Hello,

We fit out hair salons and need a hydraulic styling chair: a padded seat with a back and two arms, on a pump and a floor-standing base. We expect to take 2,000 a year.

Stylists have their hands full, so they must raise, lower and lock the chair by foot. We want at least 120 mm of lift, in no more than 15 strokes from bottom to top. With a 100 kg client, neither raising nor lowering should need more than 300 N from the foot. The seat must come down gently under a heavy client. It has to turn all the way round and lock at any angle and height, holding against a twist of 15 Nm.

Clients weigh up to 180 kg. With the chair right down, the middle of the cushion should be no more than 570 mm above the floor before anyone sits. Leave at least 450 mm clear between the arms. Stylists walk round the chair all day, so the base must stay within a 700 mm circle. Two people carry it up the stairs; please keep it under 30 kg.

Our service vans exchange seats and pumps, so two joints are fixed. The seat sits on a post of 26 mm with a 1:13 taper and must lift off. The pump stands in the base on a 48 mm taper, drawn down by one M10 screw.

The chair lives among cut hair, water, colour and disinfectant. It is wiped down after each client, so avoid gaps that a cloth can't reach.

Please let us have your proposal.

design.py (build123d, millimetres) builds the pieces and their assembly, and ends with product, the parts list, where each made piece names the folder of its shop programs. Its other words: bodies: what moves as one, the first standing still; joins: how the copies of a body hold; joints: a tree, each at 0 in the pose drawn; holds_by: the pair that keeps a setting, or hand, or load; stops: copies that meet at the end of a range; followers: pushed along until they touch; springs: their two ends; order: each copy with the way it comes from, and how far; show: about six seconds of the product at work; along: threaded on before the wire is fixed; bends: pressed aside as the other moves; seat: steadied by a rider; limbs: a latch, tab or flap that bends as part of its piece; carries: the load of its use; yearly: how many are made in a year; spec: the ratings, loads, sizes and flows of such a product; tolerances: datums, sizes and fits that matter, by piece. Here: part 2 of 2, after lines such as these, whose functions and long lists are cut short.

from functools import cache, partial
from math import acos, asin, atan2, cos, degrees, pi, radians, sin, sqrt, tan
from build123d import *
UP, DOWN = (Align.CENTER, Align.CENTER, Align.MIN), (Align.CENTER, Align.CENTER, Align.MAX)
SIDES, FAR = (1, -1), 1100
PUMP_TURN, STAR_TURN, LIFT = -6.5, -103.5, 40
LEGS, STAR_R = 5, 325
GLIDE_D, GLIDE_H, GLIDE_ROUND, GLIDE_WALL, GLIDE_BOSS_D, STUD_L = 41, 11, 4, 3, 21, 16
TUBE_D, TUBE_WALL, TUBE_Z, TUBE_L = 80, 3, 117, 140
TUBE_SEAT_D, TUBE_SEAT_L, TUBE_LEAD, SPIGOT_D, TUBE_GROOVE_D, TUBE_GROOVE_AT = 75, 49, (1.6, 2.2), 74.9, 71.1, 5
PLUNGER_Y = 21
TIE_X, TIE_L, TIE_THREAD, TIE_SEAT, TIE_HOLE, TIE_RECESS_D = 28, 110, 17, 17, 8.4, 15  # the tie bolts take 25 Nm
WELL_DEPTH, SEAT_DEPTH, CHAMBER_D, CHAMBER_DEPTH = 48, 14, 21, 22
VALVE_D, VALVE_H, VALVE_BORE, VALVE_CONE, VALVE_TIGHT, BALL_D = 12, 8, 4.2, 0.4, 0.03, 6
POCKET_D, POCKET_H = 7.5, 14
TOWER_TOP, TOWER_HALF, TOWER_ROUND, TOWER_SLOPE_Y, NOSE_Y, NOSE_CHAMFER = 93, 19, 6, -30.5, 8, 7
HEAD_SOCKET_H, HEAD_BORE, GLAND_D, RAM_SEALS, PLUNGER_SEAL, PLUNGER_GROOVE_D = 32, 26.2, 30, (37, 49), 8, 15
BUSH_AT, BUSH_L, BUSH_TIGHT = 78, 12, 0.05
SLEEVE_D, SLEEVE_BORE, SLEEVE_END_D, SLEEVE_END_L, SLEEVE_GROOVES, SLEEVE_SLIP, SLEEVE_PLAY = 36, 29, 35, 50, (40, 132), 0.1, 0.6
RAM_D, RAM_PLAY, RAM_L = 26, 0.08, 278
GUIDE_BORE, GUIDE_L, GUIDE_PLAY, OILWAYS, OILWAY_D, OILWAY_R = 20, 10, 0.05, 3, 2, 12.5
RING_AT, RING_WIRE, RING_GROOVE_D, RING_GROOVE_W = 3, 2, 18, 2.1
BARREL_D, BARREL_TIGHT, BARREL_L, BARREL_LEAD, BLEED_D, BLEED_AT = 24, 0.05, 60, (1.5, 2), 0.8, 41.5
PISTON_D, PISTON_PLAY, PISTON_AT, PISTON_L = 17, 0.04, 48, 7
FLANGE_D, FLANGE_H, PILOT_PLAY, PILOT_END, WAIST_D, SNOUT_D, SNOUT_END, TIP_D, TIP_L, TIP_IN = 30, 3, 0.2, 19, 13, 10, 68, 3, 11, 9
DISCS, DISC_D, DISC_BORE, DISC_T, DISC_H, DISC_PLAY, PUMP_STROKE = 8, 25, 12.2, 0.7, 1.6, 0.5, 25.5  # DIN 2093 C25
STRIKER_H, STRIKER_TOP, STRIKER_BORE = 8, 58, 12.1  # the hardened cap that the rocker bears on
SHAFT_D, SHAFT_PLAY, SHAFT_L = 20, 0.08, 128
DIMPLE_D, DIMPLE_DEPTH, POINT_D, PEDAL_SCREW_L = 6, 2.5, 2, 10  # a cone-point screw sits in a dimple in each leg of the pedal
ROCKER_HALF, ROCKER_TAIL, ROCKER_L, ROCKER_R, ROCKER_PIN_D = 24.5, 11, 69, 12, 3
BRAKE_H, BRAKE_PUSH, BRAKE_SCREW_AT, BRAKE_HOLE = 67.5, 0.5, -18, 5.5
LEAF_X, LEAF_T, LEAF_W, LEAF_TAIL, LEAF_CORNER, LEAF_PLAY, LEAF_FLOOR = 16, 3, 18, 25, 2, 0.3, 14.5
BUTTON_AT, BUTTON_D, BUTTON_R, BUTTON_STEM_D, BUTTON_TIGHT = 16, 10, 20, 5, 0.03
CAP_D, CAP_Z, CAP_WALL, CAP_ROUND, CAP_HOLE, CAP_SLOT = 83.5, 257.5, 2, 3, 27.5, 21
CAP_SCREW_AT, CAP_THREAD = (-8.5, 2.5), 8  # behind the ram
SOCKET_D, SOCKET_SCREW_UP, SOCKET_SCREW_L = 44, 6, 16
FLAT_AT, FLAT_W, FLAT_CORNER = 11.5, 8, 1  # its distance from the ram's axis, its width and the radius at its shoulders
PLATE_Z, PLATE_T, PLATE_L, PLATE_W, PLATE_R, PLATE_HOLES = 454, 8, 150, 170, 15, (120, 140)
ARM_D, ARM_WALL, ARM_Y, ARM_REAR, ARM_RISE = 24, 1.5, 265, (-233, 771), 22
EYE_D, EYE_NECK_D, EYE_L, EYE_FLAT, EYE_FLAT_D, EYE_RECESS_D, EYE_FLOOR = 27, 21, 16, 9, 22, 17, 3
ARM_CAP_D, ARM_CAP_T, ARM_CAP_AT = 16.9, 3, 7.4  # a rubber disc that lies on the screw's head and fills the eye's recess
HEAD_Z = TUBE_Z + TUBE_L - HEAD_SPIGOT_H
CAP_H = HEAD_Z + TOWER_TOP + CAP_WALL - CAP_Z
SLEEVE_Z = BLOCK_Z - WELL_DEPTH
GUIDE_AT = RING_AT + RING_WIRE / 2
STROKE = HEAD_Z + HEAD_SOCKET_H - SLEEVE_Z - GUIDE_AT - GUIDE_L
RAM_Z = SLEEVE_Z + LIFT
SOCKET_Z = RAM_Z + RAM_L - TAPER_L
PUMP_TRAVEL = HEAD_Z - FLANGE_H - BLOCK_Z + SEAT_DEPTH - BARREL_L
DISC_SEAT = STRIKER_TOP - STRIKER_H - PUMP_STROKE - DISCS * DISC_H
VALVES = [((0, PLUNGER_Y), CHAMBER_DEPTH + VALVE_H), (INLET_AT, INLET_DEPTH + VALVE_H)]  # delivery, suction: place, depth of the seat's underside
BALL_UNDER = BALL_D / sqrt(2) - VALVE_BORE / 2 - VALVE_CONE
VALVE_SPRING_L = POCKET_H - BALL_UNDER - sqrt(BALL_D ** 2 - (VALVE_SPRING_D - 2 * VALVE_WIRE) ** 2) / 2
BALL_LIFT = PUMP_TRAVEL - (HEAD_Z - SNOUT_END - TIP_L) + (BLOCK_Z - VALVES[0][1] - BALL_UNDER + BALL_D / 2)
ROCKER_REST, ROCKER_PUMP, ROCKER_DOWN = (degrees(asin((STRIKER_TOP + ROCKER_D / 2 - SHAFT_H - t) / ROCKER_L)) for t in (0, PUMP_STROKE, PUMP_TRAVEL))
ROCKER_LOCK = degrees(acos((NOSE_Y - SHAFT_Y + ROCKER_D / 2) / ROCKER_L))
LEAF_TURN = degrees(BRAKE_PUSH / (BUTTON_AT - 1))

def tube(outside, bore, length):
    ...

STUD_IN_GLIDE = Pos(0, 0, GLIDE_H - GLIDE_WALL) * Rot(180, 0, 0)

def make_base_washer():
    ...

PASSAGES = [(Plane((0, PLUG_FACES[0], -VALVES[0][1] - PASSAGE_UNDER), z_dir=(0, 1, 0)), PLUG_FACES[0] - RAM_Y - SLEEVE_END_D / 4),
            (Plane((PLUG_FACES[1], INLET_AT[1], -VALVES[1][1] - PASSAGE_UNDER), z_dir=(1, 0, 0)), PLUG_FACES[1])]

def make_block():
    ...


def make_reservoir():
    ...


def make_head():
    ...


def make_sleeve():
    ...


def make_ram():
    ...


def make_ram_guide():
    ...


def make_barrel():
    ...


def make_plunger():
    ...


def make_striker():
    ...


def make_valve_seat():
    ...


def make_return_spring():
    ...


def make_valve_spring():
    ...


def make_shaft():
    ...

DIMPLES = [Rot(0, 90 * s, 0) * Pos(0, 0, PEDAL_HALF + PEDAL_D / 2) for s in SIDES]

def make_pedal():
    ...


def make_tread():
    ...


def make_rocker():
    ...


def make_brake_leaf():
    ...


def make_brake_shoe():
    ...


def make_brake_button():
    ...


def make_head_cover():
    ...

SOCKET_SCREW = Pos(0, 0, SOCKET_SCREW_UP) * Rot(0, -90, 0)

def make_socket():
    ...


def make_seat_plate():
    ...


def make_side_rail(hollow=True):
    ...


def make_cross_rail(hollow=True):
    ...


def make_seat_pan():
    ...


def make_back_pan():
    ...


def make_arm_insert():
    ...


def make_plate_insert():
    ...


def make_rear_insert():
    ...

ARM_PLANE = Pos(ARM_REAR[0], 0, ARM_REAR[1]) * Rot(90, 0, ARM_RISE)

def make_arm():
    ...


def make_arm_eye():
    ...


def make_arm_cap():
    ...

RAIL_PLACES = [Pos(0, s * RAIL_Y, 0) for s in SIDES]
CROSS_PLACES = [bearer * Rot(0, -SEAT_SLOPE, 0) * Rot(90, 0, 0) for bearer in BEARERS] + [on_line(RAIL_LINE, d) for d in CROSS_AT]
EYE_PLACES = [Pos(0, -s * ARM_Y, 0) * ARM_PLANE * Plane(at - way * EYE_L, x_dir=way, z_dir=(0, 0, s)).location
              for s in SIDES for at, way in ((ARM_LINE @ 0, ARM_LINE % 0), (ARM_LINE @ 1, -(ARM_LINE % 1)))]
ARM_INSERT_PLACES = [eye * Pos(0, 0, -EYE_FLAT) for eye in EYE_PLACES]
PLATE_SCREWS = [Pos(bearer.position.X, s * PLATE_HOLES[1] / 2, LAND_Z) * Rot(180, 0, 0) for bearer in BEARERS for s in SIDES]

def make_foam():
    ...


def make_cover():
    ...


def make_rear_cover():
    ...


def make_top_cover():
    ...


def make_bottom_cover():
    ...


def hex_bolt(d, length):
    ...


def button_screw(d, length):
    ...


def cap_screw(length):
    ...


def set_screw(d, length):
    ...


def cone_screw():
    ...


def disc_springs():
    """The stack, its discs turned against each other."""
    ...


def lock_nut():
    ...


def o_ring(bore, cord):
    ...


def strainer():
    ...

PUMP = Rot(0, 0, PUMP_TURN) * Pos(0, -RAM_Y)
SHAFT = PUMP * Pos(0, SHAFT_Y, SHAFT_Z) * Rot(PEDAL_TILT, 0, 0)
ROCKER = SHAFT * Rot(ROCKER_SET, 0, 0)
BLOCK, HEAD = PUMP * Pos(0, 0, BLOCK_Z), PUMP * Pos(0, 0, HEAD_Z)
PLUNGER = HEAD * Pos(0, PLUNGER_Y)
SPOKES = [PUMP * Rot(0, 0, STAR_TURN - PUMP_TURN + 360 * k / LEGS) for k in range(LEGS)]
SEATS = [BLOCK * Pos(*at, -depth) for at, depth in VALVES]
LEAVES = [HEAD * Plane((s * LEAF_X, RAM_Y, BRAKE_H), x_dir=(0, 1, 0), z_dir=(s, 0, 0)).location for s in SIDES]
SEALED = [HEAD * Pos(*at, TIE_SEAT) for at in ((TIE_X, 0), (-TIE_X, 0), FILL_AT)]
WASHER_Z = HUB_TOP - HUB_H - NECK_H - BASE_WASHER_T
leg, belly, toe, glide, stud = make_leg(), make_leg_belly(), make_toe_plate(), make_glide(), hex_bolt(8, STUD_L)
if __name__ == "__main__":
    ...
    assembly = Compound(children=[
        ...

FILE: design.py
        *[place * belly for place in SPOKES],  # Leg belly
        *[place * Pos(STAR_R, 0, GLIDE_H) * toe for place in SPOKES],  # Toe plate
        *[place * Pos(STAR_R, 0) * glide for place in SPOKES],  # Glide
        *[place * Pos(STAR_R, 0) * STUD_IN_GLIDE * stud for place in SPOKES],  # Glide stud
        PUMP * Pos(0, 0, WASHER_Z) * make_base_washer(),  # Base washer-1

        PUMP * Pos(0, 0, WASHER_Z) * Rot(180, 0, 0) * hex_bolt(10, 30),  # Base screw-1
        BLOCK * make_block(),  # Block-1
        *[BLOCK * mouth.location * set_screw(5, 5) for mouth, _ in PASSAGES],  # Passage plug
        *[seat * make_valve_seat() for seat in SEATS],  # Valve seat
        *[seat * Pos(0, 0, -BALL_UNDER) * Sphere(BALL_D / 2) for seat in SEATS],  # Valve ball
        *[seat * Pos(0, 0, -POCKET_H) * make_valve_spring() for seat in SEATS],  # Valve spring
        SEATS[1] * Pos(0, 0, VALVE_H) * strainer(),  # Strainer-1
        BLOCK * Pos(0, PLUNGER_Y, -SEAT_DEPTH) * make_barrel(),  # Barrel-1
        BLOCK * Pos(0, PLUNGER_Y) * make_return_spring(),  # Return spring-1
        PLUNGER * make_plunger(),  # Plunger-1
        PLUNGER * Pos(0, 0, -SNOUT_END - TIP_L) * Cylinder(TIP_D / 2, TIP_L + TIP_IN, align=UP),  # Release pin-1
        PLUNGER * Pos(0, 0, PLUNGER_SEAL) * o_ring(11.5, 2),  # Plunger seal-1
        PLUNGER * Pos(0, 0, DISC_SEAT) * disc_springs(),  # Disc springs-1
        PLUNGER * Pos(0, 0, STRIKER_TOP) * make_striker(),  # Striker-1
        Pos(0, 0, SLEEVE_Z) * make_sleeve(),  # Sleeve-1
        *[Pos(0, 0, SLEEVE_Z + z) * o_ring(31.5, 2) for z in SLEEVE_GROOVES],  # Sleeve seal
        Pos(0, 0, RAM_Z) * make_ram(),  # Ram-1
        Pos(0, 0, RAM_Z + GUIDE_AT) * make_ram_guide(),  # Ram guide-1
        Pos(0, 0, RAM_Z + RING_AT) * Torus((RING_GROOVE_D + RING_WIRE) / 2, RING_WIRE / 2, major_angle=350),  # Stop ring-1
        *[Pos(0, 0, HEAD_Z + z) * o_ring(25.5, 2.5) for z in RAM_SEALS],  # Ram seal
        Pos(0, 0, HEAD_Z + BUSH_AT) * tube(GLAND_D + BUSH_TIGHT, RAM_D, BUSH_L),  # Ram bush-1
        Pos(0, 0, HEAD_Z + (BUSH_AT + BUSH_L + TOWER_TOP) / 2) * o_ring(25.5, 2.5),  # Wiper seal-1
        PUMP * Pos(0, 0, TUBE_Z) * make_reservoir(),  # Reservoir-1
        *[PUMP * Pos(0, 0, TUBE_Z + z) * o_ring(71, 2.5) for z in (TUBE_GROOVE_AT, TUBE_L - TUBE_GROOVE_AT)],  # Reservoir seal
        HEAD * make_head(),  # Head-1
        *[seat * tube(14, 8.7, 1) for seat in SEALED],  # Sealing washer
        *[seat * Pos(0, 0, 1) * cap_screw(TIE_L) for seat in SEALED[:2]],  # Tie bolt
        SEALED[2] * Pos(0, 0, 1) * cap_screw(12),  # Fill screw-1
        *[leaf * make_brake_shoe() for leaf in LEAVES],  # Brake shoe
        *[leaf * make_brake_leaf() for leaf in LEAVES],  # Brake leaf
        *[leaf * Pos(BUTTON_AT, 0, LEAF_T) * make_brake_button() for leaf in LEAVES],  # Brake button
        LEAVES[0] * Pos(BRAKE_SCREW_AT, 0, LEAF_T) * hex_bolt(5, 45),  # Brake screw-1
        LEAVES[1] * Pos(BRAKE_SCREW_AT, 0, LEAF_T) * lock_nut(),  # Brake nut-1
        ROCKER * make_shaft(),  # Shaft-1
        ROCKER * make_rocker(),  # Rocker-1
        *[ROCKER * Pos(s * ROCKER_HALF, 0, -SHAFT_D / 2) * Cylinder(ROCKER_PIN_D / 2, SHAFT_D, align=UP) for s in SIDES],  # Rocker pin
        SHAFT * make_pedal(),  # Pedal-1
        SHAFT * make_tread(),  # Tread-1
        *[SHAFT * dimple * Pos(0, 0, PEDAL_SCREW_L - (DIMPLE_D - POINT_D) / 2) * cone_screw() for dimple in DIMPLES],  # Pedal screw
        PUMP * Pos(0, 0, CAP_Z) * make_head_cover(),  # Head cover-1
        PUMP * Pos(*CAP_SCREW_AT, CAP_Z + CAP_H) * button_screw(4, 8),  # Cover screw-1
        Pos(0, 0, SOCKET_Z) * make_socket(),  # Socket-1
        Pos(0, 0, SOCKET_Z) * SOCKET_SCREW * Pos(0, 0, FLAT_AT + SOCKET_SCREW_L) * set_screw(6, SOCKET_SCREW_L),  # Socket screw-1
        Pos(0, 0, PLATE_Z) * make_seat_plate(),  # Seat plate-1
        *[place * Pos(0, 0, PLATE_T) * tube(16, 8.4, 1.6) for place in PLATE_SCREWS],  # Plate washer
        *[place * Pos(0, 0, PLATE_T + 1.6) * hex_bolt(8, 25) for place in PLATE_SCREWS],  # Plate screw
        *[place * make_side_rail() for place in RAIL_PLACES],  # Side rail
        *[place * make_cross_rail() for place in CROSS_PLACES],  # Cross rail
        Pos(0, 0, 0) * make_seat_pan(),  # Seat pan-1
        Pos(0, 0, 0) * make_back_pan(),  # Back pan-1
        *[place * make_plate_insert() for place in PLATE_SCREWS[:2]],  # Plate insert
        *[place * make_rear_insert() for place in PLATE_SCREWS[2:]],  # Rear insert
        *[place * make_arm_insert() for place in ARM_INSERT_PLACES],  # Arm insert
        Pos(0, 0, 0) * make_foam(),  # Foam-1
        Pos(0, 0, 0) * make_cover(),  # Cover-1
        Pos(0, 0, 0) * make_rear_cover(),  # Rear cover-1
        Pos(0, 0, 0) * make_top_cover(),  # Top cover-1
        Pos(0, 0, 0) * make_bottom_cover(),  # Bottom cover-1
        *[Pos(0, -s * ARM_Y) * ARM_PLANE * make_arm() for s in SIDES],  # Arm

        *[place * make_arm_eye() for place in EYE_PLACES],  # Arm eye
        *[place * Pos(0, 0, EYE_FLOOR) * button_screw(8, 30) for place in EYE_PLACES],  # Arm screw
        *[place * Pos(0, 0, ARM_CAP_AT) * make_arm_cap() for place in EYE_PLACES],  # Arm cap
    ])


def copies(name, count):
    return [f"{name}-{k + 1}" for k in range(count)]

def made(name, material, finish, **more):
    return name, {"folder": name.lower().replace(" ", "_"), "material": material, "finish": finish, **more}


def bought(name, what, **more):
    return name, {"bought": what, **more}


def way(place, local=(0, 0, 1)):
    """A direction of a placed piece, in the product's frame."""
    return list((place * Pos(*local)).position - place.position)


def put(names, travel=30, come=(0, 0, 1), **more):
    return {"put": [names] if isinstance(names, str) else names, "from": list(come), "travel": travel, **more}


def each(name, places, travel, local=(0, 0, 1)):
    return [put(f"{name}-{k + 1}", travel, way(place, local)) for k, place in enumerate(places)]


def group(name, steps, travel, come=(0, 0, 1)):
    return [{"group": name, "steps": steps}, put("@" + name, travel, come)]


def thread(d, pitch, *ends, male=False):
    return [{"male": male, "d": d, "pitch": pitch, "from": list(a), "to": list(b)} for a, b in ends]


S235, S355, ALLOY, FREE, IRON = "mild steel S235", "structural steel S355", "alloy steel 42CrMo4", "free-cutting steel 11SMnPb30", "cast iron"
BELOW, ACROSS = (0, 0, -1), way(PUMP, (1, 0, 0))
RAILS, SPANS, PANS = copies("Side rail", 2), copies("Cross rail", len(CROSS_PLACES)), ["Seat pan-1", "Back pan-1"]
POSTS = copies("Plate insert", 2) + copies("Rear insert", 2)
FRAME = RAILS + SPANS + PANS + POSTS + copies("Arm insert", 4)
PANELS = ("Cover", "Rear cover", "Top cover", "Bottom cover")  # vinyl-coated cloth
PEDAL_PUMP, PEDAL_DOWN, PEDAL_LOCK = (ROCKER_REST - angle for angle in (ROCKER_PUMP, ROCKER_DOWN, ROCKER_LOCK))  # treading is positive
STEP = PUMP_STROKE * (PISTON_D / RAM_D) ** 2  # what one stroke lifts
RATED, BAR = 2000, 40  # the sitter, and the oil's pressure under sitter and seat
TURN_AXIS = way(PUMP, (-1, 0, 0))

product = {
    "name": "Hydraulic salon styling chair",
    "yearly": 2000,
    "pieces": dict([
        made("Hub", S235, "chrome"), made("Leg", S355, "chrome"), made("Leg belly", S355, "chrome"), made("Toe plate", S235, "chrome"),
        made("Glide", "PP", "black plastic"), made("Base washer", S355, "zinc steel"),
        made("Block", IRON, "zinc steel"), made("Head", IRON, "cast iron"), made("Reservoir", S355, "chrome"), made("Sleeve", S235, "steel"),
        made("Ram", ALLOY, "chrome"), made("Ram guide", "phosphor bronze", "bronze"), made("Barrel", "steel C45", "steel"),
        made("Plunger", "steel C45", "steel"), made("Striker", "steel C45", "steel"), made("Valve seat", FREE, "steel"),
        made("Return spring", "spring steel", "steel"), made("Valve spring", "spring steel", "steel"),
        made("Shaft", "steel C45", "chrome"), made("Rocker", ALLOY, "blackened steel"),
        made("Brake leaf", "spring steel", "blackened steel"), made("Brake button", "steel C45", "steel"),
        made("Brake shoe", "bakelite", "brown plastic"),  # a phenolic lining compound
        made("Pedal", ALLOY, "chrome"), made("Tread", "rubber EPDM", "black rubber"), made("Head cover", "ABS", "chrome"),
        made("Socket", S235, "black paint"), made("Seat plate", S355, "black paint"),
        made("Side rail", S355, "steel"), made("Cross rail", S355, "steel"), made("Seat pan", S235, "steel"), made("Back pan", S235, "steel"),
        made("Plate insert", S235, "steel"), made("Rear insert", S235, "steel"), made("Arm insert", S235, "steel"),
        made("Foam", "foam", "#e6dcae plastic"), *[made(name, "fabric", "#26282b plastic") for name in PANELS],
        made("Arm", S355, "chrome"), made("Arm eye", S235, "chrome"), made("Arm cap", "rubber EPDM", "black rubber"),
        bought("Glide stud", f"ISO4017 M8x{STUD_L}"), bought("Base screw", "ISO4017 M10x30"),
        bought("Passage plug", "ISO4026 M5x5"),  # set in thread sealant
        bought("Fill screw", "ISO4762 M8x12"), bought("Valve ball", "BALL 6"),
        bought("Strainer", "oil strainer 12 x 22", material="stainless steel 304", finish="steel", grams=3),
        bought("Release pin", f"ISO2338 {TIP_D}x{TIP_L + TIP_IN}"),
        *[bought(f"{name} seal", f"ORING {size}", material="rubber NBR")
          for name, size in (("Plunger", "11.5x2"), ("Sleeve", "31.5x2"), ("Ram", "25.5x2.5"), ("Wiper", "25.5x2.5"), ("Reservoir", "71x2.5"))],
        bought("Stop ring", f"DIN 7993 A{GUIDE_BORE} wire circlip", material="spring steel", finish="steel", grams=2),
        bought("Ram bush", f"wrapped plain bush, PTFE-lined, {RAM_D} x {GLAND_D} x {BUSH_L}", material="phosphor bronze", finish="bronze", grams=17),
        bought("Disc springs", f"stack of {DISCS} disc springs DIN 2093 C25, in series", material="spring steel", finish="blackened steel", grams=16, flexible=True),
        bought("Sealing washer", "bonded seal M8, 8.7 x 14 x 1, steel ring with NBR lip", material=S235, finish="zinc steel", grams=1),
        bought("Tie bolt", f"ISO4762 M8x{TIE_L}"), bought("Rocker pin", f"ISO2338 {ROCKER_PIN_D}x{SHAFT_D}"),
        bought("Brake screw", "ISO4017 M5x45"), bought("Brake nut", "ISO7040 M5"), bought("Cover screw", "ISO7380 M4x8", finish="chrome"),
        # Glides and the pedal, socket, plate and arm screws go in with thread lock
        bought("Pedal screw", f"ISO 4027 M8x{PEDAL_SCREW_L} cone-point set screw", material=ALLOY, finish="zinc steel", grams=2, threads=thread(8, 1.25, ((0, 0, 0), (0, 0, 3 - PEDAL_SCREW_L)), male=True)),
        bought("Socket screw", f"ISO4026 M6x{SOCKET_SCREW_L}", finish="blackened steel"),
        bought("Plate washer", "ISO7089 M8"), bought("Plate screw", "ISO4017 M8x25", finish="blackened steel"), bought("Arm screw", "ISO7380 M8x30", finish="chrome")]),
    "bodies": {
        "base": ["Hub-1"],
        "seat": ["Ram-1", "Ram guide-1", "Stop ring-1", "Socket-1", "Socket screw-1", "Seat plate-1", "Foam-1", *[f"{name}-1" for name in PANELS], *FRAME, *copies("Arm", 2),
                 *[c for name in ("Plate washer", "Plate screw", "Arm eye", "Arm screw", "Arm cap") for c in copies(name, 4)]],
        "pedal": ["Shaft-1", "Rocker-1", "Pedal-1", "Tread-1", *copies("Rocker pin", 2), *copies("Pedal screw", 2)],
        "plunger": ["Plunger-1", "Release pin-1", "Striker-1"],
        "delivery ball": ["Valve ball-1"],
        "suction ball": ["Valve ball-2"]},
    "joins": [
        *[[f"{a}-{k + 1}", f"{b}-{k + 1}" if b != "Hub" else "Hub-1", how] for k in range(LEGS) for a, b, how in (  # MIG welds, ground flush; both seams of the belly run its whole length
            ("Leg", "Hub", "weld"), ("Leg belly", "Leg", "weld"), ("Leg belly", "Hub", "weld"), ("Toe plate", "Leg", "weld"), ("Glide", "Glide stud", "overmould"))],
        *[[c, "Block-1", "press"] for c in ("Barrel-1", "Strainer-1", *copies("Valve seat", 2))],
        ["Release pin-1", "Plunger-1", "press"], ["Striker-1", "Plunger-1", "glue"], ["Stop ring-1", "Ram-1", "snap"], ["Ram bush-1", "Head-1", "press"],
        ["Disc springs-1", "Head-1", "rests"],
        *[[a, b, "press"] for k in (1, 2) for a, b in ((f"Rocker pin-{k}", "Shaft-1"), (f"Brake button-{k}", f"Brake leaf-{k}"))],
        ["Tread-1", "Pedal-1", "overmould"], ["Socket-1", "Seat plate-1", "weld"],
        *[[span, rail, "weld"] for span in SPANS + PANS for rail in RAILS], *[["Seat pan-1", span, "weld"] for span in SPANS],  # the pans by stitch welds
        *[[c, f"Cross rail-{1 + k // 2}", "weld"] for k, c in enumerate(POSTS)],
        *[[c, f"Side rail-{2 - k // 2}", "weld"] for k, c in enumerate(copies("Arm insert", 4))],
        *[[c, f"Arm-{1 + k // 2}", "weld"] for k, c in enumerate(copies("Arm eye", 4))],
        *[[f"Arm cap-{k}", f"Arm eye-{k}", "glue"] for k in range(1, 5)],  # with silicone
        *[["Foam-1", member, "overmould"] for member in FRAME],
        *[[f"{a}-1", f"{b}-1", "sew"] for a in PANELS[:2] for b in PANELS[PANELS.index(a) + 1:]],
        ["Cover-1", "Foam-1", "glue"]],  # glued in the hollows and pleats, pulled tight elsewhere
    "joints": [
        # The oil behind the delivery ball holds the height, and the brake's shoes hold the swivel
        {"name": "lift", "type": "turn-slide", "on": "base", "moves": "seat", "at": [0, 0, RAM_Z], "axis": [0, 0, 1], "range": [-LIFT, STROKE - LIFT], "holds_by": "load"},
        # The pedal rests level on the sprung plunger; lifted, it stays past the crests of the brake's buttons
        {"name": "pedal", "type": "hinge", "on": "base", "moves": "pedal", "at": list(SHAFT.position), "axis": TURN_AXIS, "range": [PEDAL_LOCK, PEDAL_DOWN], "holds_by": "hand"},
        {"name": "plunger", "type": "slide", "on": "base", "moves": "plunger", "at": list(PLUNGER.position), "axis": BELOW, "range": [0, PUMP_TRAVEL]},
        # Oil lifts the balls as far as the flow asks, short of their springs' solid length; both ranges are the release pin's lift
        {"name": "delivery", "type": "slide", "on": "base", "moves": "delivery ball", "at": list(SEATS[0].position), "axis": BELOW, "range": [0, BALL_LIFT], "holds_by": "load"},
        {"name": "suction", "type": "slide", "on": "base", "moves": "suction ball", "at": list(SEATS[1].position), "axis": BELOW, "range": [0, BALL_LIFT], "holds_by": "load"}],
    "limbs": [{"name": f"brake {k}", "of": f"Brake leaf-{k}", "box": [[0, -LEAF_W, -1], [BUTTON_AT + BUTTON_D, LEAF_W, LEAF_T + 1]],
               "at": list(leaf.position), "axis": way(leaf, (0, 1, 0)), "range": [0, LEAF_TURN], "with": [f"Brake button-{k}"]} for k, leaf in enumerate(LEAVES, 1)],
    "bends": [["Disc springs-1", "Striker-1"]],
    "followers": [{"joint": "plunger", "between": ["Striker-1", "Rocker-1"], "toward": -1},
                  {"joint": "delivery", "between": ["Valve ball-1", "Release pin-1"], "toward": -1},
                  *[{"joint": f"brake {k}", "between": [f"Brake button-{k}", "Rocker-1"], "toward": -1} for k in (1, 2)]],
    "stops": [{"joint": "lift.slide", "at": -LIFT, "between": ["Ram-1", "Block-1"]},
              {"joint": "lift.slide", "at": STROKE - LIFT, "between": ["Ram guide-1", "Head-1"]},
              {"joint": "pedal", "at": PEDAL_LOCK, "between": ["Rocker-1", "Head-1"]},
              {"joint": "pedal", "at": PEDAL_DOWN, "between": ["Rocker-1", "Striker-1"]},
              {"joint": "plunger", "at": 0, "between": ["Plunger-1", "Head-1"]},
              {"joint": "plunger", "at": PUMP_TRAVEL, "between": ["Plunger-1", "Barrel-1"]},
              {"joint": "delivery", "at": 0, "between": ["Valve ball-1", "Valve seat-1"]},
              {"joint": "suction", "at": 0, "between": ["Valve ball-2", "Valve seat-2"]}],
    "springs": [{"copy": "Return spring-1", "from": ["base", list((BLOCK * Pos(0, PLUNGER_Y)).position)], "to": ["plunger", list((PLUNGER * Pos(0, 0, -FLANGE_H)).position)]},
                *[{"copy": f"Valve spring-{k + 1}", "from": ["base", list((seat * Pos(0, 0, -POCKET_H)).position)],
                   "to": [ball, list((seat * Pos(0, 0, VALVE_SPRING_L - POCKET_H)).position)]} for k, (seat, ball) in enumerate(zip(SEATS, ("delivery ball", "suction ball")))]],
    "order": [
        put("Hub-1"), *each("Leg", SPOKES, 30, (1, 0, 0)), put(copies("Leg belly", LEGS), 40, BELOW), put(copies("Toe plate", LEGS), 20, BELOW),
        *[step for k in range(1, LEGS + 1) for step in group(f"glide {k}", [put(f"Glide stud-{k}"), put(f"Glide-{k}", 20, BELOW)], 30, BELOW)],  # moulded on its stud
        *group("pump", [
            put("Block-1"), *each("Passage plug", [BLOCK * mouth.location for mouth, _ in PASSAGES], 15),
            put(copies("Valve spring", 2), 60), put(copies("Valve ball", 2), 50), put(copies("Valve seat", 2), 45), put("Strainer-1"), put("Barrel-1"),
            put("Reservoir seal-1", 120),
            *group("sleeve", [put("Sleeve-1"), put("Sleeve seal-1", 50, BELOW), put("Sleeve seal-2", 35)], 60),
            *group("ram", [put("Ram-1"), put("Ram guide-1", 20, BELOW), put("Stop ring-1", 10, BELOW)], 130),
            put("Return spring-1", 60), *group("plunger", [put("Plunger-1"), put("Release pin-1", 15, BELOW)], 100), put("Reservoir-1", 330),
            *group("head", [put("Head-1"), put("Reservoir seal-2", 15, BELOW), put("Ram seal-2", 55, BELOW), put("Ram seal-1", 45, BELOW), put("Plunger seal-1", 15, BELOW),
                            put("Ram bush-1", 20), put("Wiper seal-1", 10)], 200),
            # The head is turned until the plunger runs free, and then bolted down
            put(copies("Sealing washer", 3), 100), put(copies("Tie bolt", 2), 200), put("Fill screw-1", 90),
            put("Disc springs-1", 90), put("Striker-1", 50), *each("Brake shoe", LEAVES, 20),
            *[step for k, leaf in enumerate(LEAVES, 1) for step in group(f"leaf {k}", [put(f"Brake leaf-{k}"), put(f"Brake button-{k}", 10, way(leaf))], 20, way(leaf))],
            put("Brake screw-1", 55, way(LEAVES[0])), put("Brake nut-1", 15, way(LEAVES[1])),
            # Before the cover goes on, the pump is bled through its whole stroke and topped up. With the pedal lifted, the brake's nut is run up
            # until the shoes just grip, and then a turn and a quarter more
            put("Shaft-1", 100, ACROSS), put("Rocker-1", 90, way(ROCKER, (0, 1, 0))), put(copies("Rocker pin", 2), 25, way(ROCKER)),
            put("Head cover-1", 190), put("Cover screw-1", 15)], 60),
        put("Base washer-1", 15, BELOW), put("Base screw-1", 40, BELOW),
        *group("pedal", [put("Pedal-1"), put("Tread-1")], 110, way(SHAFT, (0, 1, 0))), *each("Pedal screw", [SHAFT * dimple for dimple in DIMPLES], 15),  # the tread is moulded on
        *group("seat", [
            put("Side rail-2"), put(SPANS, 30, (0, 1, 0)), put("Side rail-1", 30, (0, 1, 0)),
            put(POSTS, 20, BELOW), put("Seat pan-1", 30), put("Back pan-1", 30, (-1, 0, 0)), *each("Arm insert", ARM_INSERT_PLACES, 30),
            put("Foam-1", in_place="poured"),
            # Front, rear and top are sewn into a sleeve that is open under the whole seat, and pulled down over the back; the bottom closes it
            *[{"put": [f"{name}-1"], "along": "Foam-1"} for name in PANELS],
            *group("plate", [put("Seat plate-1"), put("Socket-1", 20, BELOW)], 30, BELOW),
            put(copies("Plate washer", 4), 15, BELOW), put(copies("Plate screw", 4), 35, BELOW),
            *[step for k in (0, 1) for step in group(f"arm {k + 1}", [put(f"Arm-{k + 1}"), *each("Arm eye", EYE_PLACES, 25, (-1, 0, 0))[2 * k:2 * k + 2]], 30, way(EYE_PLACES[2 * k]))],
            *each("Arm screw", EYE_PLACES, 45), *each("Arm cap", EYE_PLACES, 15)], 70),
        put("Socket screw-1", 20, way(SOCKET_SCREW))],
    "show": [*[move for k in (1, 2, 3) for move in ({"move": {"pedal": PEDAL_PUMP, "lift.slide": k * STEP}, "seconds": 0.35}, {"move": {"pedal": 0}, "seconds": 0.3})],
             {"move": {"lift.turn": -90}, "seconds": 1}, {"move": {"pedal": PEDAL_LOCK}, "seconds": 0.4}, {"move": {"pedal": PEDAL_DOWN}, "seconds": 0.6},
             {"move": {"lift.slide": -LIFT}, "seconds": 1.2}, {"move": {"pedal": 0, "lift.turn": 0}, "seconds": 1}],
    "carries": [{"on": ["Seat pan-1"], "newtons": RATED}],  # the sitter is on the cover, and reaches the pan through the foam
    "tolerances": {  # the pump's press fits and its piston
        "Block": {"features": [{"at": [0, PLUNGER_Y + BARREL_D / 2, -SEAT_DEPTH / 2], "size": "JS6"},
                               *[{"at": [x, y + VALVE_D / 2, VALVE_H / 2 - depth], "size": "JS6"} for (x, y), depth in VALVES]]},
        "Valve seat": {"features": [{"at": [(VALVE_D + VALVE_TIGHT) / 2, 0, VALVE_H / 2], "size": "js6"}]},
        "Barrel": {"features": [{"at": [0, (BARREL_D + BARREL_TIGHT) / 2, SEAT_DEPTH / 2], "size": "js6"}, {"at": [0, PISTON_D / 2, BARREL_L / 2], "size": "H6"}]},
        "Plunger": {"features": [{"at": [(PISTON_D - PISTON_PLAY) / 2, 0, -PISTON_AT - PISTON_L / 2], "size": "h5"}]}},
    "spec": {
        "grams": 27000,
        "work": [{"drive": "pedal", "by": "foot", "out": "plunger", "travel": PUMP_TRAVEL, "newtons": round(BAR / 10 * pi * PISTON_D ** 2 / 4)}],
        "loads": [{"in": "Sleeve-1", "bar": BAR}, {"on": "Arm-1", "newtons": 750, "way": BELOW},
                  {"on": "Tread-1", "newtons": 700, "way": BELOW},  # the stylist's weight
                  {"on": "Cover-1", "newtons": RATED, "way": BELOW, "at": [0, 0, 557]},  # sitting
                  {"on": "Cover-1", "newtons": 450, "way": [-1, 0, 0], "at": [-240, 0, 810]}],  # leaning back
        "flows": [{"of": "oil", "bar": BAR, "in": list((SEATS[1] * Pos(0, 0, VALVE_H + 2)).position), "out": [0, 0, SLEEVE_Z + 10],
                   "open": {"suction": BALL_LIFT, "delivery": BALL_LIFT}, "shut": {"suction": 0, "delivery": 0}}]},
}
